Hand-over note: indoor delivery robot

I visited a firm that leases service machines to arenas and hotels and maintains them with its own technicians. It wants an indoor delivery robot: a self-driving carrier with an open deck and a lift-off insulated cargo box, loaded by hand, for meals and parcels in public corridors. It would take 300 a year.

**Size and load.** At most 600 mm wide, 950 mm long and 900 mm high, and 75 kg with the empty box, since two people put it in a van. It must turn round in a 1.2 m corridor. The deck carries 25 kg, box included, and must also take 400 x 600 mm crates. The box holds at least 30 litres. In it, 5 kg of food at 65 °C may cool by 5 K in half an hour.

**Driving.** 1.2 m/s, ramps of 1 in 12, and floor edges of 15 mm in both directions. Eight hours on a charge at 90 W.

**What it must fit.** The customer's docks have two sprung contacts, 78 and 108 mm above the floor, within 3 mm, and charge at 29.2 V. They must meet at any load. The customer's 7-inch touch screen has a VESA 75 mount.

**People and mishaps.** It must stop short of people and stairs, and stop on contact without pushing. It needs an emergency stop. Without power it must hold on a ramp, yet one person must be able to free it and wheel it away. A drink spilt on the deck must not reach the electrics. One technician with hand tools must be able to change the battery.

**Cost.** Works cost of 5,000 euros.

**Our side.** We machine, print, wire and assemble in house. Regular suppliers offer castings, forgings, welding, sheet metal, extrusions, rubber, springs, coatings, circuit boards and all the usual plastics processes, injection moulding included.

## Design

## What the floor asks of the wheels

I take 55 kg for the robot and 25 kg on the deck: 80 kg, or 785 N. A 1 in 12 ramp asks 65 N, and rolling at 2% another 16 N. On two 165 mm wheels, 81 N is 3.3 N m each. At 1.2 m/s they turn at 139 rpm.

The 15 mm edge is harder. The wheel touches it 35 degrees from the vertical, so a wheel carrying 229 N needs 229 x 0.0825 x sin 35.1° = 10.9 N m and a friction of 0.70. That sets the peak torque and calls for rubber tyres.

## Turning inside 1.2 m

Two driven wheels steer by their speed difference. With the axle 150 mm from the tail, the front corners would sweep a circle of about 1.46 m, too wide for the corridor. With the axle in the middle, the 540 x 850 mm outline with its 80 mm corners sweeps 948 mm. So the drive wheels stand in the middle, with a pair of casters at each end.

## Keeping the middle wheels on the ground

The caster swivels are 624 mm apart. At the foot of a ramp, rigid middle wheels would hang 13 mm clear. Separate springs of 10 N/mm, set to 229 N, would lose 130 N there. On a hump they would push up with 718 N, more than the 603 N of the robot with its empty box.

I link each drive wheel to the rear caster on its side instead. Both ride on bell cranks, with one spring damper between their tips. It acts 81 mm from the drive pivot and the wheel 120 mm, so 340 N at the rated load presses the wheel down with 229 N. The trailing caster gets 340 x 35.5 / 181 = 67 N. The wheel follows the floor 15 mm up and down.

The dock's contacts add a condition: the height must not change with load. A full load set well back, midway across the deck, puts up to 340 x 785 / (2 x 296) = 451 N on each spring before the front casters lift. A preload of 365 N would hold a centred load, but fall 86 N short of that and let the tail sink. So the spring, 61 N/mm shortened by 8.2 mm, is fitted with about 500 N against the fully extended damper. It gives to bumps, but not to such a load.

No preload helps once the front casters lift. The wheels' loads put the centre of mass 12.5 mm ahead of the axle, and the casters lift when it comes 76.3 mm behind. Shifting 25 of the 80 kg back by (12.5 + 76.3) x 80 / 25 = 284 mm does that; from the box's place, 18 mm ahead of the axle, this leads to 266 mm behind it. A rubber stop is glued to the deck's rear end, with its face 287 mm behind the axle. It keeps the centre of any load over 42 mm long ahead of that point.

The cranks are welded from laser-cut S235 plate and turn on 10 mm C45 pins. Dowels set the seats to the base plate and the axle saddles to the arms, so the wheels keep their toe.

## A motor that fits beside the arm

Only 81 mm lies between tyre and side frame, and the arm and brake fill it. An in-line gearmotor would have to cross the battery's room. A gearless hub motor sits inside the wheel and gives 6 N m rated and 15 N m peak.

The fixed C45 axle leaves its saddle 53 mm from the tyre's middle. A load in a rear corner puts up to 367 N on one wheel. At three times that, 367 x 3 x 53 / 670 mm³ gives 87 MPa, flat and lead bore included; C45 yields at 305. A spring-applied 8 N m brake on each wheel holds the ramp, which asks 2.7 N m.

## A base that opens from above

A welded tube frame would need a jig, and then brackets for every unit. Laser-cut, bent sheet brings its own flanges and holes. A 4 mm S355 base plate, two 3 mm side frames and two 2 mm bulkheads screw together into a trough.

The battery lies low in it, between frames 212 mm apart: 25.6 V, 30 Ah, 768 Wh. Computer, router and control board sit on aluminium trays outside the frames.

The deck is also the battery's hatch. Each runner carries 125 N, 48 mm outboard of the frame's flange, which bends the sheet with under 4 MPa. All 25 kg on 100 mm of one runner give 44 MPa, of the 160 that 5052-H32 bears. The M5 countersinks, 2.85 mm deep, ask for its 4 mm. Foam seals under the deck and at the upright make the recess a tray for spills.

## The upright

Screen and forward cameras need height, and the load needs the deck's length, so a flat upright stands at the nose. Two hollow aluminium profiles on a 6 mm steel cross beam carry the panels and take the screen's and cameras' leads down.

## Box

A single skin would not keep food hot, and a lined box has joints to clean. Rotational moulding gives a closed double skin of polyethylene in one piece, filled with foam through the mould's vent hole. The walls are 48 mm thick. With 0.74 m² and a mean 36 mm of foam, the loss is about 0.5 W/K, or 23 W at 45 K. Food of 5 kg then cools by about 2.4 K in half an hour, before the thinner wall at the grips is counted.

## Seeing, touching, stopping

A stop from 1.2 m/s in 300 mm means 2.4 m/s², 192 N, or 7.9 N m a wheel. The front drop sensors look at the floor 515 mm ahead of the casters, which leaves 215 mm for reaction. At a drop the 8 N m brakes do the stopping: down a 1 in 12 ramp they have 194 - 65 = 129 N to spare, need 447 mm and leave only 68. The robot must go slower there, which isn't in the model yet.

A safety-rated scanner would take a large share of 5,000 euros. So far I use an ordinary one, whose field output reaches the motor driver's quick stop through a relay, without the computer. Contact strips all round, a low one at the nose and the stop button act through a safety relay. It locks the driver and applies the brakes.

A button held in by hand frees the brakes from a 14 Wh standby supply. At 5 W a brake that is 1.4 hours at most; I count on one.

## Covers for 300 sets

If an injection tool for one large cover costs 50,000 euros, it adds 56 euros a piece over 900 sets. Formed 3 mm ABS needs only a simple tool, but asks for draft and generous corners. Skirt and lower cover are each formed as a whole ring and cut in two, so one tool serves both ends. The upright's covers are cut flat and bent hot.

## Leads, build and service

Motor leads leave through the axle's 10 mm bore, pass a window in the side frame and are clipped behind the arm's pivot, where they move little. Each skirt's leads end in one keyed plug.

Hubs, arms and dampers are built on the bench as two suspension units. These go on the base plate, then side frames, bulkheads, trays, driver and upright frame. Skirts and lower covers follow, then battery, top cover, deck, upright covers and head.

To change the battery, the technician takes out eight deck screws, two strap screws and the two fuses on its posts, and disconnects its other leads. Breaker and logic fuse lie behind a door with two thumb screws.

## Check against the note

- **Size:** met, 540 x 850 x 800 mm of 600 x 950 x 900.
- **Mass:** estimated at 61.5 kg with the empty box; to be weighed.
- **Turning:** met, 948 of 1,200 mm.
- **Deck:** 25 kg met, 44 of 160 MPa. Crates met, with 420 x 604 mm of room ahead of the stop. Nothing latches the load: a full stop asks a friction of 0.25 on the rubber runners, and 0.33 down a ramp. If they don't give that when wet, the load needs a strap.
- **Box:** about 35 litres for the 30 asked, met. Cooling to be tested; the lid's seal stops draughts, not water.
- **Speed and ramp:** met, 3.3 of 6 N m; reverse is held to 0.1 m/s.
- **Edges:** 15 mm ahead, to be tested, since a wet floor may not give 0.70. In reverse missed: the small rear casters are good for an estimated 10 mm. They need larger wheels, whose size and room have to be worked out.
- **Eight hours:** met only with a new battery run almost flat, 768 / 90 = 8.5 h. Once it has lost more than 6% of its capacity, the target is missed. It must grow to 40 Ah: 1,024 x 0.8 / 90 = 9.1 h when worn, for about 2 kg and a third more volume. It can only grow upward, among the leads under the deck, and the 50 mm it takes there are not yet shown to be free.
- **Dock:** met up to the rated load, centred or back against the stop, with strips 12 mm high at 78 and 108 mm. The 29.2 V suit the battery's eight cells, at 3.65 V each. The preload of 500 N has 11% in hand over the 451 N; an overload set well back can still lower the tail. So can a narrow load in a rear corner: 25 kg set 135 mm aside shift the centre of mass by 42 mm, and as each side's wheel and caster bear 202 mm from the middle, one spring gets up to 451 x (1 + 42 / 202) = 545 N. It gives by 0.7 mm, which lowers that side of the tail by 0.7 x 340 / 296 x 700 / 361 = 1.6 mm, within the dock's 3 mm. The centre of mass is an estimate too, and is to be found when the robot is weighed. The 40 Ah battery's 2 kg cut the 11% to 8%, so the preload rings must then be set to match.
- **Screen:** met, VESA 75.
- **Stopping short of people:** to be tested, and the scanner is not safety-rated. In public corridors it must be, and so must its whole path to driver and brakes; whether such a scanner fits in the nose is still to be checked.
- **Contact without pushing:** missed at full speed, 300 mm against a strip 10 mm deep. Crowded areas need a lower speed. Near people that scanner must make the driver slow to 0.1 m/s: if relays and brakes take 0.05 s, that costs 5 mm, and braking 2 mm. It doesn't see behind, so the driver always holds reverse to 0.1 m/s; at 0.3 m/s the delay alone would cost 15 mm. The delay and the strip's give must be measured, and may ask for less still.
- **Stairs:** to be tested, down ramps at the lower speed.
- **Emergency stop and holding:** met. The button cuts the drive and applies the brakes, whose 8 N m a wheel face 2.7 on the ramp.
- **Freeing by hand:** met for about an hour of pushing. Once the standby supply is flat too, the brakes cannot be freed. They must get a self-returning hand lever too, which also opens the brake relays' short across the motors; room for it has to be found.
- **Spills:** to be tested.
- **Battery change:** met, with 6.5 kg to lift straight out, or about 8.5 at 40 Ah.
- **Cost:** not costed; suppliers' prices for 300 a year must be added up before release. Formed covers, shared tools and bent sheet serve it; the safety-rated scanner may break it.

The model that follows doesn't yet have the larger rear casters, the 40 Ah battery, the safety-rated scanner with its path and slow speed, the lower speed down ramps, or the brakes' hand levers, and must not be released without them.

design.py (build123d, millimetres) builds the pieces and their assembly, and ends with product, the parts list, where each made piece names the folder of its shop programs. Its other words: bodies: what moves as one, the first standing still; joins: how the copies of a body hold; joints: a tree, each at 0 in the pose drawn; stops: copies that meet at the end of a range; loops: pins that close a linkage; rolls: how it runs on the floor; springs: their two ends; cables: drawn only; order: each copy with the way it comes from, and how far; show: about six seconds of the product at work; along: threaded on before the wire is fixed; carries: the load of its use; yearly: how many are made in a year; spec: the ratings, loads, sizes and flows of such a product; drives: what moves each axis; tools: tool points with their payload. Part 1 of 4:

FILE: design.py
"""Indoor delivery robot: a differential-drive base with an open deck, an upright at its nose and an insulated box.

x runs to the right, y forward, z up; the origin lies on the floor midway between the drive wheels.
"""

import functools
import math

from build123d import *


# ---- Outer form of the base
body_w, body_l, body_r = 520, 830, 70
wall, draft = 3, 3                                   # formed and hot-bent ABS covers
seam = 1                                             # between the covers' halves
skirt_z, skirt_knee, skirt_top = 32, 116, 146
skirt_foot_w, skirt_foot_l, skirt_foot_r = 504, 818, 95
skirt_edge_r, skirt_flange, swivel_room = 7, 23, 81
bumper_z, bumper_top, bumper_t = 118, 148, 10
toe_z, toe_h, toe_y = 66, 20, 320                    # low contact strip round the nose
ledge_z, ledge_r, ledge_w = 205, 7, 29
band_inset, band_t, band_top = 10, 2, 258
band_tab_xs, band_tab_ys, band_slot = (-150, 0, 150), (70, 270), (24, 3)
scan_slot_z, scan_slot_h, scan_slot_y = 227, 16, 300                          # open to the scanner's beam
mullion_x, mullion_w = 182, 6                                                 # each shades 1 degree of the scan
rib_w, rib_h, rib_hole = 17, 5, 8.5                  # behind the band's upper edge
lens_x, lens_z, lens_h, lens_wrap = 130, 223, 26, 32  # inner end, height, and degrees round the corner
lens_lap = 5                                         # behind the band
dock_x, dock_z, dock_d = 10, 240, 8                  # the docking receiver's two eyes
top_z, rim_z, shoulder_r = 253, 300, 22
recess_w, recess_y, recess_z, recess_r = 420, -343, 275, 25
hatch_w, hatch_y = 344, -300                         # opening under the deck
eye_w, eye_h, eye_z = 74, 17, 283                    # rear camera's window
pad_l, pad_h, pad_t, pad_zs, pad_pitch = 94, 12, 3, (78, 108), 70
lug_t, lug_l, lug_d = 0.8, 14, 5
pad_hole, pad_bush_d, pad_bush_t = 7, 12, 2
sonar_d, sonar_z, sonar_angle, sonar_bezel = 20, 92, 28, 24
pod_x, pod_z, pod_size, pod_r, pod_proud = 175, 86, (44, 54), 7, 1.5      # the dark bezels beside the sonars
pod_lap, pod_play, pod_back_y, pod_mouth, pod_flare = 3, 0.2, -396, (9, 22), 15
light_y, light_l, light_z = -165, 290, 106           # blue strips under the bumper
lead_hole, bumper_lead_z, light_lead_y, cover_hole = 6, 122, -300, 5

# ---- Upright and head
upright_y, upright_seam, upright_gap, upright_r = 320, 337, 1.5, 8      # depth
head_z, head_top, head_r = 640, 800, 70
head_front_r, head_draft = 65, 3
button_x, button_z, button_hole = 237, 312, 19
stop_z, stop_angle, stop_hole = 695, 25, 22.5
stop_pad_reach, stop_key = 52, 3.2                   # its pad from the centre of the body's corner; key of IEC 60947-5-1
stop_seal_t, stop_collar_d = 1, 30
stop_pad_w, stop_pad_back, stop_pad_r, stop_pad_flare = 54, 23, 20, 20
release_x, release_z, release_room = -112, 695, 26   # brake release button
microphone_z, microphone_d = 665, 10
post_x, post_w, post_top = 160, 30, 725
post_wall, post_end_wall, post_rib_wall, post_rib_w, port_d, port_boss = 2.5, 6, 6, 12, 5, 11
port_dx, port_dy, port_depth = 9, 35, 18
post_hole, post_hole_z, post_grommet_bore = 20, 440, 15
cover_screw_zs, head_screw_zs = (330, 540), (660, 712)
panel_y, panel_t, panel_z, panel_top, panel_flange = 382, 2, 490, 738, 46
panel_screw_y, panel_screw_zs = 345, (505, 700)
screen_w, screen_h, screen_z, screen_view, vesa = 165, 100, 691, (154, 86), 75      # 7 inch, VESA 75
camera_w, camera_h, camera_z, camera_pitch = 90, 25, 590, 45
speaker_d, speaker_z, speaker_pitch = 52, 520, 30
antenna_x, antenna_z = 110, 765
floor_tilt, floor_camera_l, floor_camera_s, floor_tab = 45, 22, 30, (70, 38)        # camera on a tab at the panel's foot
floor_view, floor_view_z, floor_view_r = (114, 36), 437, 4
hood_t, hood_lap, hood_gap, hood_window, hood_seal_t = 2, 8, 2, (78, 17), 3         # the seal is squeezed into the gap
reset_x, reset_z = -80, 445
service_y, service_z, service_h, service_flange, service_rail_l = 330, 375, 60, 26, 200      # switchgear behind a door
service_screw_zs, door_opening, door_size = (357, 393), (180, 50), (350, 70)
drop_size, drop_holes = (20, 32, 12), [(-5, -12.7), (-5, 12.7)]                     # the beam runs along x
front_drop_y, front_drop_z, front_drop_dip, drop_slot = 381, 500, 50, (24, 10)      # meets the floor 515 ahead of the casters
rear_drop_y, rear_drop_z, rear_drop_dip = -406, 87, 50                              # its lens; meets the floor 195 behind the backing casters

# ---- Box and lid
box_w, box_l, box_h, box_r, box_y = 404, 558, 285, 24, 18      # at its foot
box_wall, wall_scatter, box_draft, box_foot_r = 3, 1, 1.5, 16
well_rim, well_floor = 48, 34
grip_w, grip_top = 150, 228
grip_depth, grip_lip = 30, 12                                  # the fingers hook up behind the lip
foam_port, port_dish_d, port_dish_depth = 16, 50, 3            # in the box's floor
groove_w, groove_top, groove_depth, groove_x, groove_y = 32, 268, 8, 145, 215
lid_w, lid_l, lid_h, lid_r = 426, 580, 25, 36
lid_panel_w, lid_panel_l, lid_panel_depth = 330, 450, 6
seal_t, seal_lip = 5, 6
seal_w, seal_rib, seal_groove, seal_inset = 31, (9.2, 7.5), (8, 11), 20     # rib and groove: width, height
plug_depth, plug_play = 19, 3
knob_d, knob_h, knob_stem = 26, 12, 10
knob_dish_d, knob_dish_depth = 60, 2

# ---- Frame
base_z, base_t = skirt_z + wall, 4
floor_z = base_z + base_t
edge_break = 0.3                                               # on the cut edges of base plate, battery tray and deck, both faces
base_nose_x, base_wing_x, base_wing_y, base_end_y = 80, 244, 230, 402
wheel_gap_x, wheel_gap_y = 118, 90
base_windows = {(0, 27): (116, 214), (172, 160): (108, 112), (-172, 160): (108, 112), (0, 192): (116, 36)}      # middle: size
inlet_y, inlet_l, inlet_w, inlet_pitch, inlet_count = 304, 46, 7, 12, 6
skirt_screws = [(239, 110), (-239, 110), (239, 212), (-239, 212), (60, 397), (-60, 397)]
side_x, side_t, side_top, side_end = 106, 3, 280, 392          # inner face
side_foot, side_flange, side_arch_z, side_tail_z = 25, 30, 104, 185
side_flange_y, scan_gap_y, scan_gap_zs = -295, 305, (205, 250)
side_screw_x, side_screw_ys = 92, (-205, -70, 70, 205)
side_windows = {**{(y, 126): (95, 136) for y in (-115, 0, 115)}, **{(y, 244): (95, 32) for y in (-115, 0, 115)}, (-272, 157): (150, 66), (228, 152): (66, 84)}      # middle: size
grommet_hole, grommet_bore = 32, 26
harness_z, harness_ys, lane_pitch = 249, (-215, 235), 7
trunk_x, trunk_z, trunk_clip_ys = 94, 150, (-178, -57.5, 57.5, 178)      # the leads that run beside the battery
feed_z, feed_clip_ys = 211, (0, 80, 170, 260)                            # the battery's two plus leads, along the right side frame
bulkhead_t, bulkhead_top, bulkhead_flange = 2, 170, 24
bulkhead_screw_y, bulkhead_screw_zs, bulkhead_foot_x = 378, (118, 152), 65
carrier_w, carrier_y, carrier_zs, carrier_notch = 370, 409.5, (115, 143, 162), (24, 14)      # foot, web, top
carrier_screw_x, carrier_screw_z = 70, 153
carrier_relief, carrier_relief_r = (20, 4), 3                  # over each bush of the plus strip: width, depth
shelf_w, shelf_l, scanner_y, scanner_pitch = 76, 70, 354, 44
bracket_t, bracket_w, bracket_top, bracket_dy, bracket_zs = 6, 68, 190, 20, (149, 177)
beam_t, beam_w, beam_screw_ys, top_screw_x = 6, 370, (338, 370), 123
beam_window, beam_window_r, trim_t, trim_lip = (200, 54), 12, 2, 4
deck_t, deck_w, deck_y, deck_lip_w, deck_lip_z = 4, 410, -330, 360, 304
deck_step, deck_rear_r, deck_front_r, deck_lip_r = 5, 12, 5, 6
deck_screw_ys = (-280, -100, 100, 280)
deck_seal_x, deck_seal_y, deck_seal_w, deck_seal_t = 204, -313, 10, 7      # outer edges; squeezed to 5
deck_gap, dam_w, dam_z, dam_t, dam_notch = 2, 440, 270, 3, 274            # the seal between deck and upright
runner_x, runner_w, runner_l, runner_r, runner_t = 184, 36, 610, 10, 6
load_stop_w, load_stop_front, load_stop_h = 320, -287, 20      # keeps the load off the deck's rear end, between the runners
tray_t, tray_x, tray_rear, tray_front, tray_flange = 3, 253.5, -372, 330, 27
tray_z = ledge_z - wall
tray_screw_ys, tray_screw_z = (-290, -100, 100, 280), 215
tray_windows = {-235: (90, 64), -326: (70, 44)}                # y: size
ledge_x, ledge_screw_ys = 238, (40, 305)
pillar_x, pillar_ys = 188, (-285, -5, 265)
prop_x, prop_ys = 226, (-330, -20, 20, 290)
pillar_h, prop_h = recess_z - wall - tray_z, rim_z - wall - tray_z

# ---- Running gear
track, wheel_d, tyre_w = 430, 165, 50
axle_z = wheel_d / 2
arm_x, arm_t = 158, 4                                # middle plane of seat, arms and damper
drive_pivot, stop_reach = (-120, axle_z), 36         # y, z; the stop lies behind this pivot and under the caster arm's
damper_y, damper_z, damper_l, damper_dip = -100, 174, 125, 18      # front eye; length at ride height
damper_in = 17                                       # its travel; at ride height it is fully extended
drive_swing, caster_swing = (-3, 7), (-7, 7)         # the arms rock against each other, so the wheel follows the floor 15 above and below the casters
seat_w, seat_front, seat_rear, foot_t, weld_land = 83, -99, -185, 6, 6
seat_screws = [(x, y) for x in (-20, 20) for y in (-108, -176)]
drive_arm_w, drive_arm_z, caster_arm_w = 52, 55, 72
web_t, web_rear, drive_cheek_front, tube_d = 10, -116, -52, 18
brake_room = 1.5                                     # between the web and the brake
tab_l, tab_play, lead_in = 20, 0.2, 0.5              # tabs that set pieces to each other; chamfer of bores
seat_tab_ys, drive_tab_ys, caster_tab_ys = (-118, -166), (-100, -62), (-318, -262)
pin_d, pin_play, pin_head_d, pin_head_h, pin_tail = 10, 0.05, 14, 3, 3.5
clip_groove, clip_t, clip_play = 8, 1, 0.8           # DIN 6799 8
bush_d, bush_flange_d, bush_flange = 12, 18, 1
sleeve_d, sleeve_bore, spacer_d, spacer_ls = 16, 10.2, 16, (15, 25)
eye_l, eye_bore, eye_fit, spacer_spigot = 13.5, 14, 0.09, 6.5
spring_wire, spring_d, spring_coils, spring_l, spring_free = 6, 40, 5.5, 75.8, 84    # 61 N/mm, fitted with 500 N; the rated load asks 340, and up to 451 when set well back, midway across the deck
spring_z, preload_d, preload_h = 26.2, 27, 6         # along the damper, from its front eye
saddle_x, saddle_w, saddle_l, saddle_top, cap_w, cap_t = 143, 38, 54, 89, 37, 10
clamp_holes = [(x, y) for x in (-9, 9) for y in (-17, 17)]
dowel_d, dowel_tight, dowel_free = 5, 4.98, 5.02     # two dowels set each seat to the base plate, and two each saddle to its arm
dowel_slot_l, dowel_slot_w = 6, 5.05                 # the second dowel of each pair stands in a slot that points at the first
seat_dowel_ys, saddle_dowel_ys, saddle_dowel_l, saddle_ream, saddle_drill = (-102, -182), (-21, 21), 16, 8, 10
caster_y, caster_h, caster_d, caster_trail = 310, 100, 75, 27      # rear
front_x, front_y, front_h, front_d, front_trail = 163, 314, 125, 100, 29
caster_plate, caster_plate_t, caster_pitch, caster_pad_t = 60, 3, 45, 6

# ---- Hub motor, along its axle and outward from the tyre's middle
rim_d, lip_d, rim_z0, cup_top, cup_floor = 138, 144, -23, 26, 22
rotor_d, rotor_bore, rotor_z0, rotor_z1, magnets = 120, 108, -12, 15, 30
stator_d, stator_z0, stator_z1, slots, coil_h = 107, -11, 14, 27, 3.5
stator_web, stator_yoke_d = (-1, 3), 66
hub_boss_d, hub_ribs, hub_screws, hub_screw_r = 44, 6, 6, 65
cover_t, spigot_l, pilot_d, pilot_l = 4, 7, 48, 2
brake_hex, brake_hex_l, brake_d, disc_d, disc_t = 48, 8, 96, 84, 4      # the cover's hexagon drives the brake's disc
seal_cord, seal_room_d, seal_room_l = 2, 123.2, 2.6
inner_bearing, outer_bearing = (20, 42, 12), (15, 32, 9)        # 6004, 6002: bore, outside, width
inner_bearing_z, outer_bearing_z = -31, 11           # the 6004 locates the wheel both ways; the 6002 floats on the wave washer
shaft_clip, bore_clip = (19, 1.2, 2.6, 4), (44.5, 1.75, -4.1, -5.9)      # DIN 471 20, DIN 472 42: groove, thickness, width, lug
circlip_play = 0.1
wave_room, wave_h, wave_t = 1, 1.4, 0.3              # wave washer: fitted and free height, strip
axle_d, axle_end, axle_bore, axle_flat, flat_end = 20, -91, 10, 8.5, -37
collar_d, collar_top, stator_bore, lead_exit_z, lead_exit_d = 25, -2, 18, -9, 9.5
key_w, key_l, key_z, key_depth = 6, 10, 4, 3.5       # DIN 6885 A 6 x 6
encoder_r, lead_bush_l, lead_bush_bore, bush_squeeze, motor_lead_d = 27, 8, 7.5, 0.3, 8
shaft_play = 0.02                                    # g6: the standing inner rings slide on
housing_fit, stator_fit = 0.015, 0.03                # interference; the turning outer rings sit in M7

# ---- Electrics
battery_w, battery_l, battery_h, battery_t, battery_play = 150, 280, 150, 2, 3.5
battery_tray_h, battery_tray_r, battery_tray_end, battery_window = 35, 5, 11, (90, 210, 15)
side_pad, side_pad_y, side_pad_z = (60, 28, 5), 100, 20         # foam, squeezed into the play
battery_screw_y, battery_screw_x, strap_w, strap_gap, foam_t = 159, 55, 40, 2, 3
fuse_size, fuse_reach, fuse_tab = (22, 28, 24), 26, (18, 2)     # holders that are screwed onto the battery's plus posts
driver_y, driver_size, driver_pitch = -228, (150, 97, 31), (138, 60)
rail_y, rail_l, rail_h, rail_pitch = 232, 166, 7.5, 120         # EN 60715 top-hat rail, 35 mm
module_l, module_h, module_shoulder, terminal_dy = 86, 68, 44, 34
module_ws = {"clamp": 9.5, "diodes": 32, "breaker": 18, "logic fuse": 6.2, "contactor": 36, "relay": 22.5, "standby": 54,
             "regulator": 35, "converter": 52.5, "bumper relay": 22.5, "minus": 10.2}
base_row = ("clamp", "regulator", "clamp", "converter", "clamp", "bumper relay", "minus", "clamp")      # from right to left; the inner clamps leave the converters air
service_row = ("clamp", "diodes", "breaker", "logic fuse", "contactor", "relay", "standby", "clamp")
module_gap = 0.2
brake_x, brake_y, brake_size, brake_pitch = 58, -320, (34, 68, 30), 60
socket_y, socket_size, socket_pitch = 345, (44, 20, 14), 54      # where the skirts' leads plug in
plug_h, plug_tongue, plug_latch, motor_plug, motor_plug_x = 12, 6, 0.5, (22, 12), 40
bay_x = 175
computer_y, computer_size, computer_pitch = 120, (100, 150, 48), (50, 164)
router_y, router_size, router_pitch = -125, (80, 100, 28), (50, 114)
imu_y, imu_size, imu_pitch = -125, (40, 40, 16), (24, 54)
board_y, board_w, board_l, board_t, board_pitch, standoff_l = 120, 96, 140, 1.6, (86, 130), 8
lamp_x, lamp_w, lamp_h, lamp_pitch = 168, 72, 26, 62
eye_seat_z, eye_body_y, eye_pitch, mast_w = 275, -388, 44, 64
# plugs of the control board: x, y on the board and JST series; each kind of lead has a series and pin count of its own
plugs = {"supply": (35, 54, "VH"), "brake": (28, 30, "XA"),
         "battery": (38, 30, "PH"), "computer": (38, 14, "PH"), "driver": (38, -2, "PH"), "safety": (-38, -16, "PH"), "button": (-38, 31, "PH"),
         "right lamp": (38, -20, "XH"), "right light": (38, -33, "XH"), "left lamp": (-38, -48, "XH"), "left light": (-38, -34, "XH"),
         "right sonar": (38, -48, "XH"), "left sonar": (-12, -61, "XH"), "imu": (14, -61, "XH"),
         "left drop": (-38, 0, "XH"), "right drop": (-38, 16, "XH"), "left rear drop": (-9, -38, "XH"), "right rear drop": (9, -38, "XH")}
lamp_plug_x = -20

clearance = {3: 3.4, 4: 4.5, 5: 5.5, 6: 6.6, 8: 9}
clinch_hole = {4: 5.4, 5: 6.4, 6: 8.7}
standoff_d = 4.2
insert_d, insert_l = 4, 4                            # M3 heat-set insert

# ---- Sizes that follow
nose_y = body_l / 2
corner_x, corner_y = body_w / 2 - body_r, nose_y - body_r
post_l = nose_y - upright_y - 2 * wall
post_y = (nose_y + upright_y) / 2
post_z = side_top + beam_t
box_z = side_top + deck_t + runner_t
lid_z = box_z + box_h + seal_t
deck_front = upright_y - deck_gap
battery_tray_x, battery_tray_y = battery_w / 2 + battery_play + battery_t, battery_screw_y + battery_tray_end
arm_stop = (drive_pivot[0] - stop_reach, drive_pivot[1])
caster_pivot = (arm_stop[0], arm_stop[1] + stop_reach)
damper_way = Vector(0, -1, 0).rotate(Axis.X, damper_dip)
front_eye, rear_eye = (damper_y, damper_z), (damper_y + damper_l * damper_way.Y, damper_z + damper_l * damper_way.Z)
UP, DOWN, AHEAD, BACK = (0, 0, 1), (0, 0, -1), (0, 1, 0), (0, -1, 0)
SIDES = (1, -1)                                      # right, left
ON = (Align.CENTER, Align.CENTER, Align.MIN)
UNDER = (Align.CENTER, Align.CENTER, Align.MAX)


# ======== Helpers

def tan(degrees):
    return math.tan(math.radians(degrees))


def sin(degrees):
    return math.sin(math.radians(degrees))


def cos(degrees):
    return math.cos(math.radians(degrees))


def at(point, z_dir=UP, x_dir=None):
    """The place at a point whose z axis looks along z_dir."""
    return Plane(point, x_dir=x_dir, z_dir=z_dir).location


def grid(dx, dy, x=0, y=0):
    """The corners of a hole pattern."""
    return [(x + i * dx / 2, y + j * dy / 2) for i in (-1, 1) for j in (-1, 1)]


def level(shape, z):
    """The edges that lie at one height."""
    return [e for e in shape.edges() if all(abs((e @ u).Z - z) < 0.01 for u in (0, 0.5, 1))]


def facing(y):
    """The plane across the robot at y, with x to the right and its own y up; it looks backward."""
    return Plane.XZ.offset(-y)


def drafted(w, l, r, z0, z1, slope, y=0):
    """A block with round corners, w x l at z0, whose sides lean in by slope on the way to z1."""
    with BuildPart() as block:
        with BuildSketch(Plane.XY.offset(z0)), Locations((0, y)):
            RectangleRounded(w, l, r)
        extrude(amount=z1 - z0, taper=slope)
    return block.part


def bores(d, depth, places):
    """Holes of one size, each from its place down its z axis."""
    return [place * Solid.make_cylinder(d / 2, depth, Plane((0, 0, -depth))) for place in places]


def turned(*profile):
    """A solid of revolution about z from (radius, z) corners."""
    with BuildPart() as piece:
        with BuildSketch(Plane.XZ):
            Polygon(*profile, align=None)
        revolve(axis=Axis.Z)
    return piece.part


def chamfered_bore(d, length):
    r = d / 2
    return turned((0, 0), (r + lead_in, 0), (r, lead_in), (r, length - lead_in), (r + lead_in, length), (0, length))


def dowel_slot(depth, through=False):
    """A slot along y, with a lead-in at each open end."""
    with BuildPart() as slot:
        with BuildSketch():
            SlotOverall(dowel_slot_l, dowel_slot_w, rotation=90)
        extrude(amount=depth)
        with BuildSketch():
            SlotOverall(dowel_slot_l + 2 * lead_in, dowel_slot_w + 2 * lead_in, rotation=90)
        extrude(amount=lead_in, taper=45)
        if through:
            mirror(about=Plane.XY.offset(depth / 2))
    return slot.part


def rounded(*corners):
    """A flat outline from (x, y) and (x, y, radius) corners."""
    with BuildSketch() as outline:
        Polygon(*[c[:2] for c in corners], align=None)
        for x, y, r in (c for c in corners if len(c) == 3):
            fillet(outline.vertices().sort_by_distance((x, y, 0))[0], r)
    return outline.sketch


def flange(start, end, inward, way, height, t, r=None):
    """A right-angled bend with its leg. start to end is the sharp outer corner; the flat lies toward inward and ends r + t from it."""
    r = r or t
    start, end, inward, way = map(Vector, (start, end, inward, way))
    with BuildPart() as leg:
        with BuildSketch(Plane(start, x_dir=inward, z_dir=inward.cross(way))):
            with BuildLine():
                RadiusArc((r + t, 0), (0, r + t), r + t)
                Polyline((0, r + t), (0, height), (t, height), (t, r + t))
                RadiusArc((t, r + t), (r + t, t), -r)
                Line((r + t, t), (r + t, 0))
            make_face()
        extrude(amount=(end - start).length, dir=(end - start).normalized())
    return leg.part


def slanted_leg(edge, width, angle, length, t):
    """A bend through an angle with its leg. edge lies in the middle of the flat's edge, on the bend's outside: x leaves the flat, and it bends toward y."""
    with BuildPart() as leg:
        with BuildSketch(edge):
            with BuildLine():
                outer, inner = JernArc((0, 0), (1, 0), 2 * t, angle), JernArc((0, t), (1, 0), t, angle)
                Polyline(outer @ 1, outer @ 1 + (outer % 1) * length, inner @ 1 + (outer % 1) * length, inner @ 1)
                Line((0, 0), (0, t))
            make_face()
        extrude(amount=width / 2, both=True)
    return leg.part


def on_leg(edge, angle, t, along, aside=0):
    """The place on the outside of a slanted leg: x runs along the leg and z looks away from it."""
    return edge.location * Pos(0, 2 * t, aside) * Rot(0, 0, angle) * Pos(along, -2 * t, 0) * Rot(90, 0, 0)


def windows(sizes, r=12):
    """Lightening windows from their middles and sizes."""
    return [Pos(*middle) * RectangleRounded(*size, r, mode=Mode.PRIVATE) for middle, size in sizes.items()]


def across(d, spots):
    """Holes along x through (y, z) spots."""
    return bores(d, 2 * seat_w, [at((seat_w, y, z), (1, 0, 0)) for y, z in spots])


def u_shape(w, l, r, t, y):
    """A strip of thickness t round the rear of a w x l outline, up to y."""
    with BuildSketch() as strip:
        RectangleRounded(w, l, r)
        RectangleRounded(w - 2 * t, l - 2 * t, r - t, mode=Mode.SUBTRACT)
        with Locations((0, y)):
            Rectangle(2 * w, 2 * l, align=(Align.CENTER, Align.MIN), mode=Mode.SUBTRACT)
    return strip.sketch


# ======== Covers of the base

def skirt_outline(z):
    """Width, length and corner radius of the skirt at a height."""
    inset = (skirt_top - max(z, skirt_knee)) * tan(draft)
    upper, foot = (body_w - 2 * inset, body_l - 2 * inset, body_r - inset), (skirt_foot_w, skirt_foot_l, skirt_foot_r)
    share = min((z - skirt_z) / (skirt_knee - skirt_z), 1)
    return [a + (b - a) * share for a, b in zip(foot, upper)]


def on_skirt(z, way, along=0):
    """The place on a flat face of the rear skirt: way is BACK or (+-1, 0, 0); its x axis lies level."""
    reach = lambda h: skirt_outline(h)[0 if way[0] else 1] / 2
    point = Vector(way) * reach(z) + (Vector(0, along, z) if way[0] else Vector(along, 0, z))
    return at(point, Vector(way) + Vector(0, 0, reach(z) - reach(z + 1)), Vector(UP).cross(Vector(way)))


def sonar_place(s, z=sonar_z):
    w, l, r = skirt_outline(z)
    way = Vector(s * sin(sonar_angle), -cos(sonar_angle), 0)
    return at(Vector(s * (w / 2 - r), r - l / 2, z) + way * r, way, Vector(UP).cross(way))


pad_places = [on_skirt(z, BACK) for z in pad_zs]
pad_screw_places = [place * Pos(s * pad_pitch / 2, 0, 0) for place in pad_places for s in SIDES]
light_places = [on_skirt(light_z, (s, 0, 0), light_y) for s in SIDES]
light_lead_places = [on_skirt(light_z, (s, 0, 0), light_lead_y) for s in SIDES]
bumper_lead_place, toe_lead_place = on_skirt(bumper_lead_z, BACK), on_skirt(toe_z + 5, BACK)


@functools.cache
def skirt_form(inset):
    """The whole skirt as a solid, inset from its outer face."""
    with BuildPart() as form:
        for z in (skirt_z + inset, skirt_knee, skirt_top + 10):
            w, l, r = skirt_outline(z)
            with BuildSketch(Plane.XY.offset(z)):
                RectangleRounded(w - 2 * inset, l - 2 * inset, r - inset)
        loft(ruled=True)
        fillet(level(form, skirt_z + inset), skirt_edge_r - inset)
    return form.part


def skirt_opening():
    """What is routed out of the skirt's floor: all but a flange, which gives way to the drive wheels and the casters."""
    with BuildSketch() as opening:
        RectangleRounded(skirt_foot_w - 2 * skirt_flange, skirt_foot_l - 2 * skirt_flange, skirt_foot_r - skirt_flange)
        RectangleRounded(2 * base_wing_x, 2 * wheel_gap_y, 6)
        with GridLocations(2 * front_x, 2 * front_y, 2, 2):
            Circle(swivel_room)
    return opening.sketch


@functools.cache
def skirt_half():
    with BuildPart() as skirt:
        add(skirt_form(0))
        add(skirt_form(wall), mode=Mode.SUBTRACT)
        split(bisect_by=Plane.XY.offset(skirt_top), keep=Keep.BOTTOM)
        split(bisect_by=facing(-seam / 2))
        with BuildSketch(Plane.XY.offset(skirt_z)):
            add(skirt_opening())
            with Locations([(x, -y) for x, y in skirt_screws]):
                Circle(cover_hole / 2)
        extrude(amount=wall + 1, both=True, mode=Mode.SUBTRACT)
        add(bores(lead_hole, 8, [bumper_lead_place * Pos(0, 0, 2)]), mode=Mode.SUBTRACT)
    return skirt.part


def make_front_skirt():
    with BuildPart() as skirt:
        add(skirt_half())
        add(bores(lead_hole, 8, [toe_lead_place * Pos(0, 0, 2)]), mode=Mode.SUBTRACT)
    return skirt.part


def pod_outline(inset):
    with BuildSketch() as outline:
        RectangleRounded(pod_size[0] - 2 * inset, pod_size[1] - 2 * inset, pod_r - inset)
    return outline.sketch


def make_rear_skirt():
    with BuildPart() as skirt:
        add(skirt_half())
        add(bores(pad_hole, 8, [p * Pos(0, 0, 2) for p in pad_screw_places]), mode=Mode.SUBTRACT)
        add(bores(lead_hole, 8, [p * Pos(0, 0, 2) for p in light_lead_places]), mode=Mode.SUBTRACT)
        add(bores(sonar_d, 14, [sonar_place(s) * Pos(0, 0, 5) for s in SIDES]), mode=Mode.SUBTRACT)
        with BuildSketch(facing(pod_back_y)), Locations([(s * pod_x, pod_z) for s in SIDES]):
            add(pod_outline(pod_lap))
        extrude(amount=nose_y + pod_back_y, mode=Mode.SUBTRACT)
    return skirt.part


rear_beam = Vector(0, -cos(rear_drop_dip), -sin(rear_drop_dip))
rear_lenses = [at((s * pod_x, rear_drop_y, rear_drop_z), rear_beam.rotate(Axis.X, 90), rear_beam) for s in SIDES]
rear_drops = [lens * Pos(-drop_size[0] / 2, 0, -drop_size[2] / 2) for lens in rear_lenses]


@functools.cache
def make_right_sensor_pod():
    """A bezel in the skirt behind a rear caster. A drop sensor lies on its sloping shelf, and looks at the floor through an open mouth that flares wider than the beam."""
    l, w, _ = drop_size
    with BuildPart() as pod:
        with BuildSketch(facing(pod_back_y)), Locations((pod_x, pod_z)):
            add(pod_outline(0))
        extrude(amount=nose_y + pod_back_y + pod_proud)
        add(skirt_form(0), mode=Mode.SUBTRACT)
        with BuildSketch(facing(pod_back_y)), Locations((pod_x, pod_z)):
            add(pod_outline(pod_lap + pod_play))
        extrude(amount=nose_y + pod_back_y + pod_proud)
        add(skirt_form(-pod_proud), mode=Mode.INTERSECT)
        with Locations(rear_drops[0] * Pos(l / 2 + pod_play, 0, 0)):
            Box(2 * l, w + 2 * pod_play, 2 * l, align=(Align.MAX, Align.CENTER, Align.MIN), mode=Mode.SUBTRACT)
        add(rear_lenses[0] * Rot(0, 90, 0) * drafted(*pod_mouth, 1, 0, 1.5 * l, -pod_flare), mode=Mode.SUBTRACT)
        add(bores(insert_d, insert_l + 1, [rear_drops[0] * Pos(x, y) for x, y in drop_holes]), mode=Mode.SUBTRACT)
    return pod.part


def make_left_sensor_pod():
    with BuildPart() as pod:
        add(mirror(make_right_sensor_pod(), Plane.YZ, mode=Mode.PRIVATE))
    return pod.part


def make_bumper():
    """A rubber contact strip of D section round one half of the skirt."""
    lean = lambda z: skirt_outline(z)[0] / 2
    with BuildPart() as bumper:
        with BuildLine() as path:
            FilletPolyline((body_w / 2, -seam), (body_w / 2, -nose_y), (-body_w / 2, -nose_y), (-body_w / 2, -seam), radius=body_r)
        with BuildSketch(facing(-seam)):
            add(rounded((lean(bumper_z), bumper_z), (body_w / 2 + bumper_t, bumper_z, 9), (body_w / 2 + bumper_t, bumper_top, 7), (lean(bumper_top), bumper_top)))
        sweep(path=path.line)
    return bumper.part


def make_toe_strip():
    """A second contact strip, low round the nose, for feet and parcels"""
    with BuildPart() as strip:
        add(skirt_form(-bumper_t))
        split(bisect_by=Plane.XY.offset(toe_z - toe_h / 2))
        split(bisect_by=Plane.XY.offset(toe_z + toe_h / 2), keep=Keep.BOTTOM)
        fillet(level(strip, toe_z - toe_h / 2) + level(strip, toe_z + toe_h / 2), 5)
        add(skirt_form(0), mode=Mode.SUBTRACT)
        split(bisect_by=facing(-toe_y))
    return strip.part


@functools.cache
def lower_form(inset):
    with BuildPart() as form:
        grow = 10 * tan(draft) - inset
        add(drafted(body_w + 2 * grow, body_l + 2 * grow, body_r + grow, skirt_top - 10, ledge_z - inset, draft))
        fillet(level(form, ledge_z - inset), ledge_r - inset)
    return form.part


def lower_opening():
    with BuildSketch() as opening:
        RectangleRounded(body_w - 2 * ledge_w, body_l - 2 * ledge_w, body_r - ledge_w)
    return opening.sketch


band_middle = band_inset + band_t / 2
band_tabs = [Pos(x, band_middle - nose_y) for x in band_tab_xs] + [Pos(s * (body_w / 2 - band_middle), -y) * Rot(0, 0, 90) for s in SIDES for y in band_tab_ys]


def make_lower_cover():
    with BuildPart() as cover:
        add(lower_form(0))
        add(lower_form(wall), mode=Mode.SUBTRACT)
        split(bisect_by=Plane.XY.offset(skirt_top + seam))
        split(bisect_by=facing(-seam / 2))
        with BuildSketch(Plane.XY.offset(ledge_z)):
            add(lower_opening())
            with Locations([(s * ledge_x, -y) for s in SIDES for y in ledge_screw_ys]):
                Circle(cover_hole / 2)
            with Locations(band_tabs):
                SlotOverall(*band_slot)
        extrude(amount=wall + 1, both=True, mode=Mode.SUBTRACT)
    return cover.part


band_r = body_r - band_inset


@functools.cache
def window_band():
    """Its tabs stand in the lower cover's slots, and the rib's tabs lie in its notches"""
    with BuildPart() as window:
        with BuildSketch(Plane.XY.offset(ledge_z)):
            add(u_shape(body_w - 2 * band_inset, body_l - 2 * band_inset, band_r, band_t, -seam / 2))
        extrude(amount=band_top - ledge_z)
        with Locations((0, 0, ledge_z)), Locations(band_tabs):
            Box(tab_l, band_t, wall - tab_play, align=UNDER)
        with Locations((0, 0, band_top)), Locations(band_tabs):
            Box(tab_l + 1, 2 * band_t, rib_h, align=UNDER, mode=Mode.SUBTRACT)
    return window.part


def make_front_window():
    with BuildPart() as window:
        add(window_band())
        with BuildSketch(Plane.XY.offset(scan_slot_z)), Locations((0, -scan_slot_y)):
            Rectangle(body_w, nose_y, align=(Align.CENTER, Align.MAX))
            with GridLocations(2 * mullion_x, 0, 2, 1):
                Rectangle(mullion_w, body_l, mode=Mode.SUBTRACT)
        extrude(amount=scan_slot_h / 2, both=True, mode=Mode.SUBTRACT)
    return window.part


def make_window_rib():
    """Backs the band's upper edge; it clears the side frames and lets a key through to the ledge screws"""
    inset = band_inset + band_t
    with BuildPart() as rib:
        with BuildSketch():
            add(u_shape(body_w - 2 * inset, body_l - 2 * inset, body_r - inset, rib_w, -seam / 2))
            with Locations(band_tabs):
                Rectangle(tab_l, band_t)
            with Locations([(s * ledge_x, -y) for s in SIDES for y in ledge_screw_ys]):
                Circle(rib_hole / 2, mode=Mode.SUBTRACT)
            with Locations([(s * (side_x + side_t / 2), -side_end - 1.5) for s in SIDES]):
                RectangleRounded(side_t + 4, rib_w, 2, align=(Align.CENTER, Align.MIN), mode=Mode.SUBTRACT)
        extrude(amount=rib_h)
    return rib.part


def lens_room(lap):
    """The right lamp's opening in the band, the end of the flat and part of the corner, widened all round by lap."""
    wrap, reach = lens_wrap + math.degrees(lap / band_r), band_r + 20
    with BuildPart() as room:
        with BuildSketch(Plane.XY.offset(lens_z)):
            Polygon((lens_x - lap, -corner_y), (lens_x - lap, -corner_y - reach), (corner_x + reach * tan(wrap), -corner_y - reach), (corner_x, -corner_y), align=None)
        extrude(amount=lens_h / 2 + lap, both=True)
    return room.part


def make_rear_window():
    with BuildPart() as window:
        add(window_band())
        add([lens_room(0), lens_room(0).mirror(Plane.YZ)], mode=Mode.SUBTRACT)
        add(bores(dock_d + 2, band_t, [at((s * dock_x, band_inset - nose_y, dock_z), BACK) for s in SIDES]), mode=Mode.SUBTRACT)
    return window.part


lens_inset = band_inset + band_t


def make_lamp_lens():
    """It stands on the ledge and is bonded to the band's back, all round the opening."""
    with BuildPart() as lens:
        with BuildSketch(Plane.XY.offset(ledge_z)):
            add(u_shape(body_w - 2 * lens_inset, body_l - 2 * lens_inset, body_r - lens_inset, band_t, -corner_y))
        extrude(amount=band_top - ledge_z)
        add(lens_room(lens_lap), mode=Mode.INTERSECT)
    return lens.part


@functools.cache
def top_form(inset):
    """The top cover with its deck recess, as long as its tool."""
    with BuildPart() as form:
        grow = 10 * tan(draft) - inset
        add(drafted(body_w + 2 * grow, body_l + 2 * grow, body_r + grow, top_z - 10, rim_z - inset, draft))
        fillet(level(form, rim_z - inset), shoulder_r - inset)
        add(drafted(recess_w + 2 * inset, 30 - 2 * (recess_y - inset), recess_r + inset, recess_z - inset, rim_z + 5, -draft, y=15), mode=Mode.SUBTRACT)
        fillet(level(form, recess_z - inset), 3 + inset)
        fillet(form.faces().sort_by(Axis.Z)[-1].inner_wires()[0].edges(), 6 - inset)
    return form.part


def hatch_opening():
    with BuildSketch() as opening, Locations((0, hatch_y)):
        RectangleRounded(hatch_w, body_l, 15, align=(Align.CENTER, Align.MIN))
    return opening.sketch


def make_top_cover():
    with BuildPart() as cover:
        add(top_form(0))
        add(top_form(wall), mode=Mode.SUBTRACT)
        split(bisect_by=Plane.XY.offset(top_z))
        split(bisect_by=facing(deck_front))
        with BuildSketch(Plane.XY.offset(recess_z)):
            add(hatch_opening())
            with Locations([(s * pillar_x, y) for s in SIDES for y in pillar_ys]):
                Circle(cover_hole / 2)
        extrude(amount=wall + 1, both=True, mode=Mode.SUBTRACT)
        with BuildSketch(facing(-nose_y)), Locations((0, eye_z)):
            SlotOverall(eye_w, eye_h)
        extrude(amount=-20, mode=Mode.SUBTRACT)
    return cover.part


def make_charging_strip():
    with BuildPart() as strip:
        with BuildSketch():
            RectangleRounded(pad_l, pad_h, 3)
        extrude(amount=pad_t)
        with Locations([(s * pad_pitch / 2, 0, pad_t) for s in SIDES]):
            CounterSinkHole(clearance[3] / 2, 3.4, counter_sink_angle=90)
    return strip.part


def make_strip_bush():
    """Reaches through the skirt, so that the screw clamps strip, bush and lug metal to metal"""
    bore, neck = clearance[3] / 2, (pad_hole - tab_play) / 2
    return turned((bore, 0), (pad_bush_d / 2, 0), (pad_bush_d / 2, pad_bush_t), (neck, pad_bush_t), (neck, pad_bush_t + wall - 0.3), (neck - 0.3, pad_bush_t + wall), (bore, pad_bush_t + wall))


# ======== Covers of the upright

cover_screw_spots = [(s * post_x, z) for s in SIDES for z in cover_screw_zs]
head_screw_spots = [(s * post_x, z) for s in SIDES for z in head_screw_zs]


def make_upright_back():
    with BuildPart() as cover:
        with BuildSketch(Plane.XY.offset(top_z)), Locations((0, upright_y + nose_y)):
            add(u_shape(body_w, body_l, upright_r, wall, upright_seam - upright_y - nose_y))
        extrude(amount=head_z - seam / 2 - top_z)
        with BuildSketch(facing(upright_y)):
            with Locations((0, top_z)):
                RectangleRounded(dam_notch + 4, 2 * (side_top + seam - top_z), 2)  # passes the frame
                RectangleRounded(recess_w, 2 * (dam_z - seam - top_z), 3)          # passes the harness
                Rectangle(body_w - 2 * band_inset + 1.5, 2 * (band_top + seam - top_z))
            with Locations(cover_screw_spots):
                Circle(cover_hole / 2)
            with Locations([(s * button_x, button_z) for s in SIDES]):
                Circle(button_hole / 2 + 0.1)
        extrude(amount=-wall, mode=Mode.SUBTRACT)
    return cover.part


front_drop_x = post_x + post_w / 2 + drop_size[2] / 2
drop_slot_z = front_drop_z - (nose_y - wall / 2 - front_drop_y) * tan(front_drop_dip)
door_screw_spots = [(s * post_x, service_z) for s in SIDES]


def make_upright_front():
    """The nose side of the upright"""
    with BuildPart() as cover:
        with BuildSketch(Plane.XY.offset(top_z)):
            add(u_shape(body_w, body_l, body_r, wall, -upright_seam - upright_gap), rotation=180)
        extrude(amount=head_z - seam / 2 - top_z)
        with BuildSketch(facing(nose_y)):
            with Locations(cover_screw_spots + door_screw_spots):
                Circle(cover_hole / 2)
            with Locations((0, service_z)):
                RectangleRounded(*door_opening, 6)
            with Locations((0, floor_view_z)):
                RectangleRounded(*floor_view, floor_view_r)
            with Locations((reset_x, reset_z)):
                Circle(button_hole / 2 + 0.1)
            with Locations([(s * front_drop_x, drop_slot_z) for s in SIDES]):
                SlotOverall(*drop_slot, rotation=90)
            with Locations((0, camera_z)):
                SlotOverall(camera_w - 4, camera_h - 4)
            with Locations((0, speaker_z)), GridLocations(0, 8, 1, 5):
                SlotOverall(speaker_d - 8, 4)
        extrude(amount=wall, mode=Mode.SUBTRACT)
    return cover.part


def make_service_door():
    """Covers main switch and logic fuse; two thumb screws hold it"""
    with BuildPart() as door:
        with BuildSketch():
            RectangleRounded(*door_size, 10)
            with GridLocations(2 * post_x, 0, 2, 1):
                Circle(cover_hole / 2, mode=Mode.SUBTRACT)
        extrude(amount=wall)
    return door.part


head_form_h = 2 * (head_top - head_z)


@functools.cache
def head_form(depth, edge_r, inset):
    """A half of the head as a solid on its parting, with z outward; it runs on below the head, as its tool does."""
    with BuildPart() as form:
        grow = 5 * tan(head_draft) - inset
        add(drafted(body_w + 2 * grow, head_form_h + 2 * grow, head_r + grow, -5, depth - inset, head_draft))
        fillet(level(form, depth - inset), edge_r - inset)
    return form.part


def head_shell(form, depth):
    with BuildPart() as shell:
        add(form(0))
        add(form(wall), mode=Mode.SUBTRACT)
        split(bisect_by=Plane.XY)
        split(bisect_by=facing(seam / 2), keep=Keep.BOTTOM)
        add(bores(cover_hole, 2 * wall, [Pos(x, z - head_z, depth + 1) for x, z in head_screw_spots]), mode=Mode.SUBTRACT)
    return shell.part


head_back_depth, head_front_depth = upright_seam - upright_y, nose_y - upright_seam - upright_gap
head_back_place = at((0, upright_seam, head_z), BACK, (1, 0, 0))
head_front_place = at((0, upright_seam + upright_gap, head_z), AHEAD, (-1, 0, 0))
stop_way = Vector(cos(stop_angle), 0, sin(stop_angle))
stop_seat = at(Vector(corner_x, stop_z - head_z, corner_y - upright_seam - upright_gap) + stop_way * stop_pad_reach, stop_way, AHEAD)
stop_key_seat = stop_seat * Pos(stop_hole / 2, 0, 0)
release_seat = Pos(-release_x, release_z - head_z, head_front_depth)


def head_back_form(inset):
    return head_form(head_back_depth, upright_r, inset)


@functools.cache
def head_front_form(inset):
    """A flat pad is sunk into its left corner, so that the stop button stays inside the bumper's outline"""
    grow, length = inset * tan(45 - stop_pad_flare / 2), 2 * head_front_r
    with BuildPart() as hollow:
        add(drafted(stop_pad_w + 2 * grow, length + 2 * grow, stop_pad_r + grow, -inset, head_front_r / 2, -stop_pad_flare, y=length / 2 - stop_pad_back))
        fillet(level(hollow, -inset), 3 + inset)
    with BuildPart() as form:
        add(head_form(head_front_depth, head_front_r, inset))
        add(stop_seat * hollow.part, mode=Mode.SUBTRACT)
        fillet(form.edges(Select.NEW), 6 - inset)
    return form.part


microphone_seat = Pos(0, microphone_z - head_z, head_back_depth)


def make_head_back():
    with BuildPart() as shell:
        add(head_shell(head_back_form, head_back_depth))
        add(bores(microphone_d, wall, [microphone_seat]), mode=Mode.SUBTRACT)
    return shell.part


def screen_opening():
    with BuildSketch() as opening, Locations((0, screen_z - head_z)):
        RectangleRounded(*screen_view, 5)
    return opening.sketch


def make_head_front():
    """With the screen's window, the stop button's keyed hole and the brake release's hole"""
    with BuildPart() as shell:
        add(head_shell(head_front_form, head_front_depth))
        with BuildSketch(Plane.XY.offset(head_front_depth)):
            add(screen_opening())
        extrude(amount=wall + 1, both=True, mode=Mode.SUBTRACT)
        add(bores(stop_hole, 10, [stop_seat * Pos(0, 0, 1)]), mode=Mode.SUBTRACT)
        add(bores(stop_key, 10, [stop_key_seat * Pos(0, 0, 1)]), mode=Mode.SUBTRACT)
        add(bores(button_hole + 0.5, wall, [release_seat]), mode=Mode.SUBTRACT)
    return shell.part


# ======== Insulated box: two skins of polyethylene, filled with rigid foam through the hole that the mould's vent leaves

box_spread = box_h * tan(box_draft)
well_w, well_l = box_w + 2 * (box_spread - well_rim), box_l + 2 * (box_spread - well_rim)      # at the rim


def box_recess(w, top, depth, inset, lip=0):
    """A recess in a wall that looks along -y with its foot on y = 0, open below; a grip runs on upward behind a lip as high as it is thick."""
    back, front, roof = (lambda z: depth + inset - z * tan(box_draft)), lip - inset - top * tan(box_draft), top + lip + inset
    hook = [(back(roof), roof, 5 + inset), (front + lip * tan(5), roof, 5 + inset), (front, top + inset, max(4 - inset, 1.8))] if lip else [(back(top), roof)]
    with BuildPart() as recess:
        with BuildSketch(Plane.YZ):
            add(rounded((-40, -10), (back(-10), -10), *hook, (-40, top + inset + 1)))
        extrude(amount=w / 2 + inset, both=True)
        fillet(recess.edges().filter_by(lambda e: e.center().Y > -30 and e.center().Z > 0 and (abs(e.center().X) > 1 or not lip)), 3 + inset)
    return recess.part


def dish(d, depth, inset):
    """A round hollow in a face at z = 0 that looks up."""
    r = d / 2 + inset * tan(15)
    return turned((0, -depth - inset), (r, -depth - inset), (r + (depth + 1) / tan(30), 1 - inset), (0, 1 - inset))


@functools.cache
def box_form(inset):
    with BuildPart() as form:
        grow = inset * tan(box_draft) - inset
        add(drafted(box_w + 2 * grow, box_l + 2 * grow, box_r + grow, inset, box_h - inset, -box_draft))
        fillet(level(form, inset), box_foot_r - inset)
        shrink = (box_h - well_floor + inset) * tan(box_draft) - inset
        add(drafted(well_w - 2 * shrink, well_l - 2 * shrink, 25 - shrink, well_floor - inset, box_h + 1, -box_draft), mode=Mode.SUBTRACT)
        fillet(level(form, well_floor - inset), 10 + inset)
        fillet(level(form, box_h - inset), 6 - inset)
        grip, groove = box_recess(grip_w, grip_top, grip_depth, inset, grip_lip), box_recess(groove_w, groove_top, groove_depth, inset)
        on_end = [Pos(x, -box_l / 2, 0) * recess for x, recess in ((-groove_x, groove), (0, grip), (groove_x, groove))]
        on_side = [Rot(0, 0, 90) * Pos(y, -box_w / 2, 0) * recess for y, recess in ((-groove_y, groove), (0, grip), (groove_y, groove))]
        skin = form.part.shell()
        add([Rot(0, 0, turn) * recess for turn in (0, 180) for recess in on_end + on_side], mode=Mode.SUBTRACT)
        fillet([e for e in form.edges(Select.NEW) if skin.distance_to(e @ 0.5) < 0.01], max(4 - inset, 1.8))
        add(Rot(180, 0, 0) * dish(port_dish_d, port_dish_depth, inset), mode=Mode.SUBTRACT)
    return form.part


foam_port_place = at((0, 0, port_dish_depth), DOWN)


def make_box():
    with BuildPart() as box:
        add(box_form(0))
        add(box_form(box_wall), mode=Mode.SUBTRACT)
        add(bores(foam_port, box_wall, [foam_port_place]), mode=Mode.SUBTRACT)
    return box.part


def foam_core(form, port, d):
    """It fills the room between the skins, and is bored clear behind its port; it is drawn for skins at their thickest"""
    with BuildPart() as foam:
        add(form(box_wall + wall_scatter))
        add(bores(d + 2, 10, [port]), mode=Mode.SUBTRACT)
    return foam.part


def make_port_plug():
    r = foam_port / 2 - 0.05
    return turned((0, 1.5), (r + 3, 1.5), (r + 4, 0), (r, 0), (r, -box_wall), (r + 0.5, -box_wall), (r - 0.7, -7), (r - 1.5, -7), (r - 1.5, 0), (0, 0))


lid_parting, plug_r = 11, 22
plug_w, plug_l = well_w - 2 * plug_play, well_l - 2 * plug_play
knob_seat = Pos(0, 0, lid_h - lid_panel_depth - knob_dish_depth)


def round_lid(*corners):
    """A ring round the lid, from the corners of its section: distance in from the lid's edge, height and radius."""
    with BuildSketch() as outline:
        RectangleRounded(lid_w, lid_l, lid_r)
    with BuildPart() as piece:
        with BuildSketch(Plane.XZ):
            add(rounded(*[(lid_w / 2 - inward, *rest) for inward, *rest in corners]))
        sweep(path=outline.wire())
    return piece.part


@functools.cache
def lid_form(inset):
    with BuildPart() as form:
        size = lid_w - 2 * inset, lid_l - 2 * inset, lid_r - inset
        add(drafted(*size, lid_parting, lid_h - inset, box_draft))
        add(drafted(*size, lid_parting, inset, box_draft))
        fillet(level(form, lid_h - inset), 8 - inset)
        fillet(level(form, inset), 6 - inset)
        add(drafted(plug_w - 2 * inset, plug_l - 2 * inset, plug_r - inset, inset, inset - plug_depth, 5))
        fillet(form.edges().filter_by(lambda e: e in level(form, inset) and abs(e.center().X) < well_w / 2 and abs(e.center().Y) < well_l / 2), 1.5 + inset)
        fillet(level(form, inset - plug_depth), 6 - inset)
        grow = inset * tan(35)
        add(drafted(lid_panel_w + 2 * grow, lid_panel_l + 2 * grow, 15 + grow, lid_h - lid_panel_depth - inset, lid_h + 1, -20), mode=Mode.SUBTRACT)
        fillet(level(form, lid_h - lid_panel_depth - inset), 2 + inset)
        fillet(form.faces().sort_by(Axis.Z)[-1].inner_wires()[0].edges(), 6 - inset)
        add(Pos(0, 0, lid_h - lid_panel_depth) * dish(knob_dish_d, knob_dish_depth, inset), mode=Mode.SUBTRACT)
        half, roof, lean = seal_groove[0] / 2 + inset, seal_groove[1] + inset, seal_groove[1] * tan(box_draft)
        add(round_lid((seal_inset - half, inset - 1), (seal_inset - half + lean, roof, 1.5 + inset), (seal_inset + half - lean, roof, 1.5 + inset), (seal_inset + half, inset - 1)), mode=Mode.SUBTRACT)
        fillet([e for e in form.edges(Select.NEW) if e in level(form, inset)], max(3.5 - inset, 2))
    return form.part


def make_lid():
    with BuildPart() as lid:
        add(lid_form(0))
        add(lid_form(box_wall), mode=Mode.SUBTRACT)
        add(bores(knob_stem, box_wall, [knob_seat]), mode=Mode.SUBTRACT)
    return lid.part


def make_lid_seal():
    """Its rib is squeezed by a seventh in the lid's groove, fills three quarters of it, and pulls out for washing. Its lip hangs round the box's rim;
    only the lid's weight bears on it, so it stops draughts and not water."""
    half, top = seal_rib[0] / 2, seal_t + seal_rib[1]
    return round_lid((0, 0), (0.5, seal_t, 1), (seal_inset - half, seal_t), (seal_inset - half + 0.05, top, 1.5), (seal_inset + half - 0.05, top, 1.5), (seal_inset + half, seal_t),
                     (seal_w - 0.5, seal_t, 1), (seal_w, 0), (2.5, 0), (1.5, -seal_lip), (0.2, -seal_lip))


knob_barb, knob_ramp, knob_neck, knob_tip = 0.4, 1.4, box_wall + 0.3, 7.5


def make_vent_knob():
    """Its barbed stem snaps into the lid's vent."""
    r = knob_stem / 2 - 0.05
    with BuildPart() as knob:
        add(turned((0, -knob_tip), (r + knob_barb - knob_ramp, -knob_tip), (r + knob_barb, -knob_neck - 0.6), (r + knob_barb, -knob_neck), (r, -knob_neck), (r, 0), (knob_d / 2, 0), (knob_d / 2, knob_h), (0, knob_h)))
        fillet(level(knob, knob_h), 4)
    return knob.part


# ======== Frame

seat_screw_spots = [(s * arm_x + x, y) for s in SIDES for x, y in seat_screws]
seat_dowel_spots = [(s * arm_x, y) for s in SIDES for y in seat_dowel_ys]

side_screw_spots = [(s * side_screw_x, y) for s in SIDES for y in side_screw_ys]
bulkhead_foot_spots = [(s * bulkhead_foot_x, e * bulkhead_screw_y) for e in (-1, 1) for s in SIDES]
battery_screw_spots = grid(2 * battery_screw_x, 2 * battery_screw_y)
strap_screw_spots = [(0, e * battery_screw_y) for e in (-1, 1)]
driver_screw_spots = grid(*driver_pitch, 0, driver_y)
rail_screw_spots = [(s * rail_pitch / 2, rail_y) for s in SIDES]
socket_screw_spots = grid(socket_pitch, 2 * socket_y)
brake_screw_spots = [(s * brake_x, brake_y + e * brake_pitch / 2) for s in SIDES for e in (-1, 1)]
carrier_spots = [(s * carrier_screw_x, carrier_screw_z) for s in SIDES]
skirt_screw_spots = [(x, e * y) for e in (-1, 1) for x, y in skirt_screws]
bracket_spots = [(front_y + e * bracket_dy, z) for e in (-1, 1) for z in bracket_zs]
port_spots = grid(2 * port_dx, 2 * port_dy)
beam_screw_spots = [(s * top_screw_x, y) for s in SIDES for y in beam_screw_ys]
deck_screw_spots = [(s * top_screw_x, y) for s in SIDES for y in deck_screw_ys]
grommet_spots = [(y, harness_z) for y in harness_ys]


def make_base_plate():
    quarter = [(wheel_gap_x, wheel_gap_y, 10), (base_wing_x, wheel_gap_y, 5), (base_wing_x, base_wing_y, 5), (base_nose_x, base_wing_y, 10), (base_nose_x, base_end_y, 8)]
    half = [(x, -y, r) for x, y, r in reversed(quarter)] + quarter
    holes = {clearance[6]: seat_screw_spots, clinch_hole[6]: side_screw_spots,
             4: bulkhead_foot_spots + battery_screw_spots + strap_screw_spots + rail_screw_spots + driver_screw_spots + brake_screw_spots + skirt_screw_spots,
             3: socket_screw_spots}
    with BuildPart() as plate:
        with BuildSketch():
            add(rounded(*half, *[(-x, -y, r) for x, y, r in half]))
            for d, spots in holes.items():
                with Locations(spots):
                    Circle(d / 2, mode=Mode.SUBTRACT)
            with Locations((0, -inlet_y), (0, inlet_y)), GridLocations(inlet_pitch, 0, inlet_count, 1):      # air inlets
                SlotOverall(inlet_l, inlet_w, rotation=90, mode=Mode.SUBTRACT)
            add(windows(base_windows), mode=Mode.SUBTRACT)
        extrude(amount=base_t)
        sockets = chamfered_bore(dowel_free, base_t), dowel_slot(base_t, through=True)
        add([Pos(s * arm_x, y) * socket for s in SIDES for y, socket in zip(seat_dowel_ys, sockets)], mode=Mode.SUBTRACT)
    return plate.part


@functools.cache
def make_right_side_frame():
    """A Z section; its nose reaches over the scanner's plane."""
    bend, foot_y = 2 * side_t, base_wing_y - 6
    with BuildPart() as frame:
        with BuildSketch(Plane.YZ.offset(side_x)):
            add(rounded((-foot_y, floor_z + bend), (foot_y, floor_z + bend), (foot_y, 60), (foot_y + 30, side_arch_z, 10), (side_end, side_arch_z, 5),
                        (side_end, side_tail_z, 5), (scan_gap_y + 40, side_tail_z, 10), (scan_gap_y, scan_gap_zs[0], 10), (scan_gap_y, scan_gap_zs[1], 10), (side_end, scan_gap_zs[1], 5),
                        (side_end, side_top - bend), (side_flange_y, side_top - bend), (side_flange_y, 250), (-side_end, side_tail_z, 10),
                        (-side_end, side_arch_z, 5), (-foot_y - 30, side_arch_z, 10), (-foot_y, 60)))
            add(windows(side_windows), mode=Mode.SUBTRACT)
            holes = {grommet_hole: grommet_spots, clearance[6]: bracket_spots,
                     clearance[5]: [(y, tray_screw_z) for y in tray_screw_ys] + [(e * bulkhead_screw_y, z) for e in (-1, 1) for z in bulkhead_screw_zs]}
            for d, spots in holes.items():
                with Locations(spots):
                    Circle(d / 2, mode=Mode.SUBTRACT)
        extrude(amount=side_t)
        add(flange((side_x + side_t, -foot_y, floor_z), (side_x + side_t, foot_y, floor_z), UP, (-1, 0, 0), side_foot, side_t))
        add(flange((side_x, side_flange_y, side_top), (side_x, side_end, side_top), DOWN, (1, 0, 0), side_flange, side_t))
        add(bores(clearance[6], side_t, [Pos(side_screw_x, y, floor_z + side_t) for y in side_screw_ys]), mode=Mode.SUBTRACT)
        add(bores(clinch_hole[5], side_t, [Pos(top_screw_x, y, side_top) for y in deck_screw_ys]), mode=Mode.SUBTRACT)
        add(bores(clinch_hole[6], side_t, [Pos(top_screw_x, y, side_top) for y in beam_screw_ys]), mode=Mode.SUBTRACT)
    return frame.part


def make_left_side_frame():
    with BuildPart() as frame:
        add(mirror(make_right_side_frame(), Plane.YZ, mode=Mode.PRIVATE))
    return frame.part


bulkhead_x = side_x - 0.2
shelf_spots = grid(scanner_pitch, scanner_pitch, 0, scanner_y)


def make_bulkhead():
    """Ties the side frames to the base plate at each end; its shelf carries the scanner or the rear camera."""
    t, bend, y, foot_x = bulkhead_t, 2 * bulkhead_t, side_end, base_nose_x - 6
    half = [(foot_x, floor_z + bend), (foot_x, side_arch_z - 20), (bulkhead_x - bend - 6, side_arch_z), (bulkhead_x - bend, side_arch_z), (bulkhead_x - bend, bulkhead_top - bend - 2),
            (shelf_w / 2, bulkhead_top - bend - 2), (shelf_w / 2, bulkhead_top - bend)]
    with BuildPart() as bulkhead:
        with BuildSketch(facing(y)):
            Polygon(*half, *[(-x, z) for x, z in reversed(half)], align=None)
            with Locations((0, 105)):
                RectangleRounded(110, 80, 12, mode=Mode.SUBTRACT)
            with Locations(carrier_spots):
                Circle(clinch_hole[4] / 2, mode=Mode.SUBTRACT)
        extrude(amount=t)
        add(flange((-foot_x, y, floor_z), (foot_x, y, floor_z), UP, BACK, bulkhead_flange, t))
        add(flange((-shelf_w / 2, y, bulkhead_top), (shelf_w / 2, y, bulkhead_top), DOWN, BACK, shelf_l, t))
        for s in SIDES:
            add(flange((s * bulkhead_x, y, side_arch_z), (s * bulkhead_x, y, bulkhead_top - bend - 2), (-s, 0, 0), BACK, bulkhead_flange, t))
            add(bores(clinch_hole[5], t, [at((s * bulkhead_x, bulkhead_screw_y, z), (s, 0, 0)) for z in bulkhead_screw_zs]), mode=Mode.SUBTRACT)
        add(bores(clearance[4] + 0.5, t, [Pos(s * bulkhead_foot_x, bulkhead_screw_y, floor_z + t) for s in SIDES]), mode=Mode.SUBTRACT)
        add(bores(clearance[4], t, [Pos(x, y, bulkhead_top) for x, y in shelf_spots]), mode=Mode.SUBTRACT)
    return bulkhead.part


def make_bumper_carrier():
    """A Z strip close behind the skirt: it takes a knock on the bumper into the bulkhead and the side frames' ends. The bumper's lead passes its notch,
    and two reliefs keep its edge off the live bushes of the upper charging strip."""
    t, x, (foot, web, top) = bulkhead_t, carrier_w / 2, carrier_zs
    with BuildPart() as carrier:
        with Locations((0, side_end + 2 * t, web - t)):
            Box(carrier_w, carrier_y - side_end - 4 * t, t, align=(Align.CENTER, Align.MIN, Align.MIN))
        add(flange((-x, carrier_y, web), (x, carrier_y, web), BACK, DOWN, web - foot, t))
        add(flange((-x, side_end, web - t), (x, side_end, web - t), AHEAD, UP, top - web + t, t))
        add(bores(clearance[4] + 0.5, t, [at((x, side_end + t, z), AHEAD) for x, z in carrier_spots]), mode=Mode.SUBTRACT)
        with BuildSketch(facing(carrier_y)), Locations((0, foot)):
            RectangleRounded(carrier_notch[0], 2 * carrier_notch[1], 5)
            with GridLocations(pad_pitch, 0, 2, 1):
                RectangleRounded(carrier_relief[0], 2 * carrier_relief[1], carrier_relief_r)
        extrude(amount=t, mode=Mode.SUBTRACT)
    return carrier.part
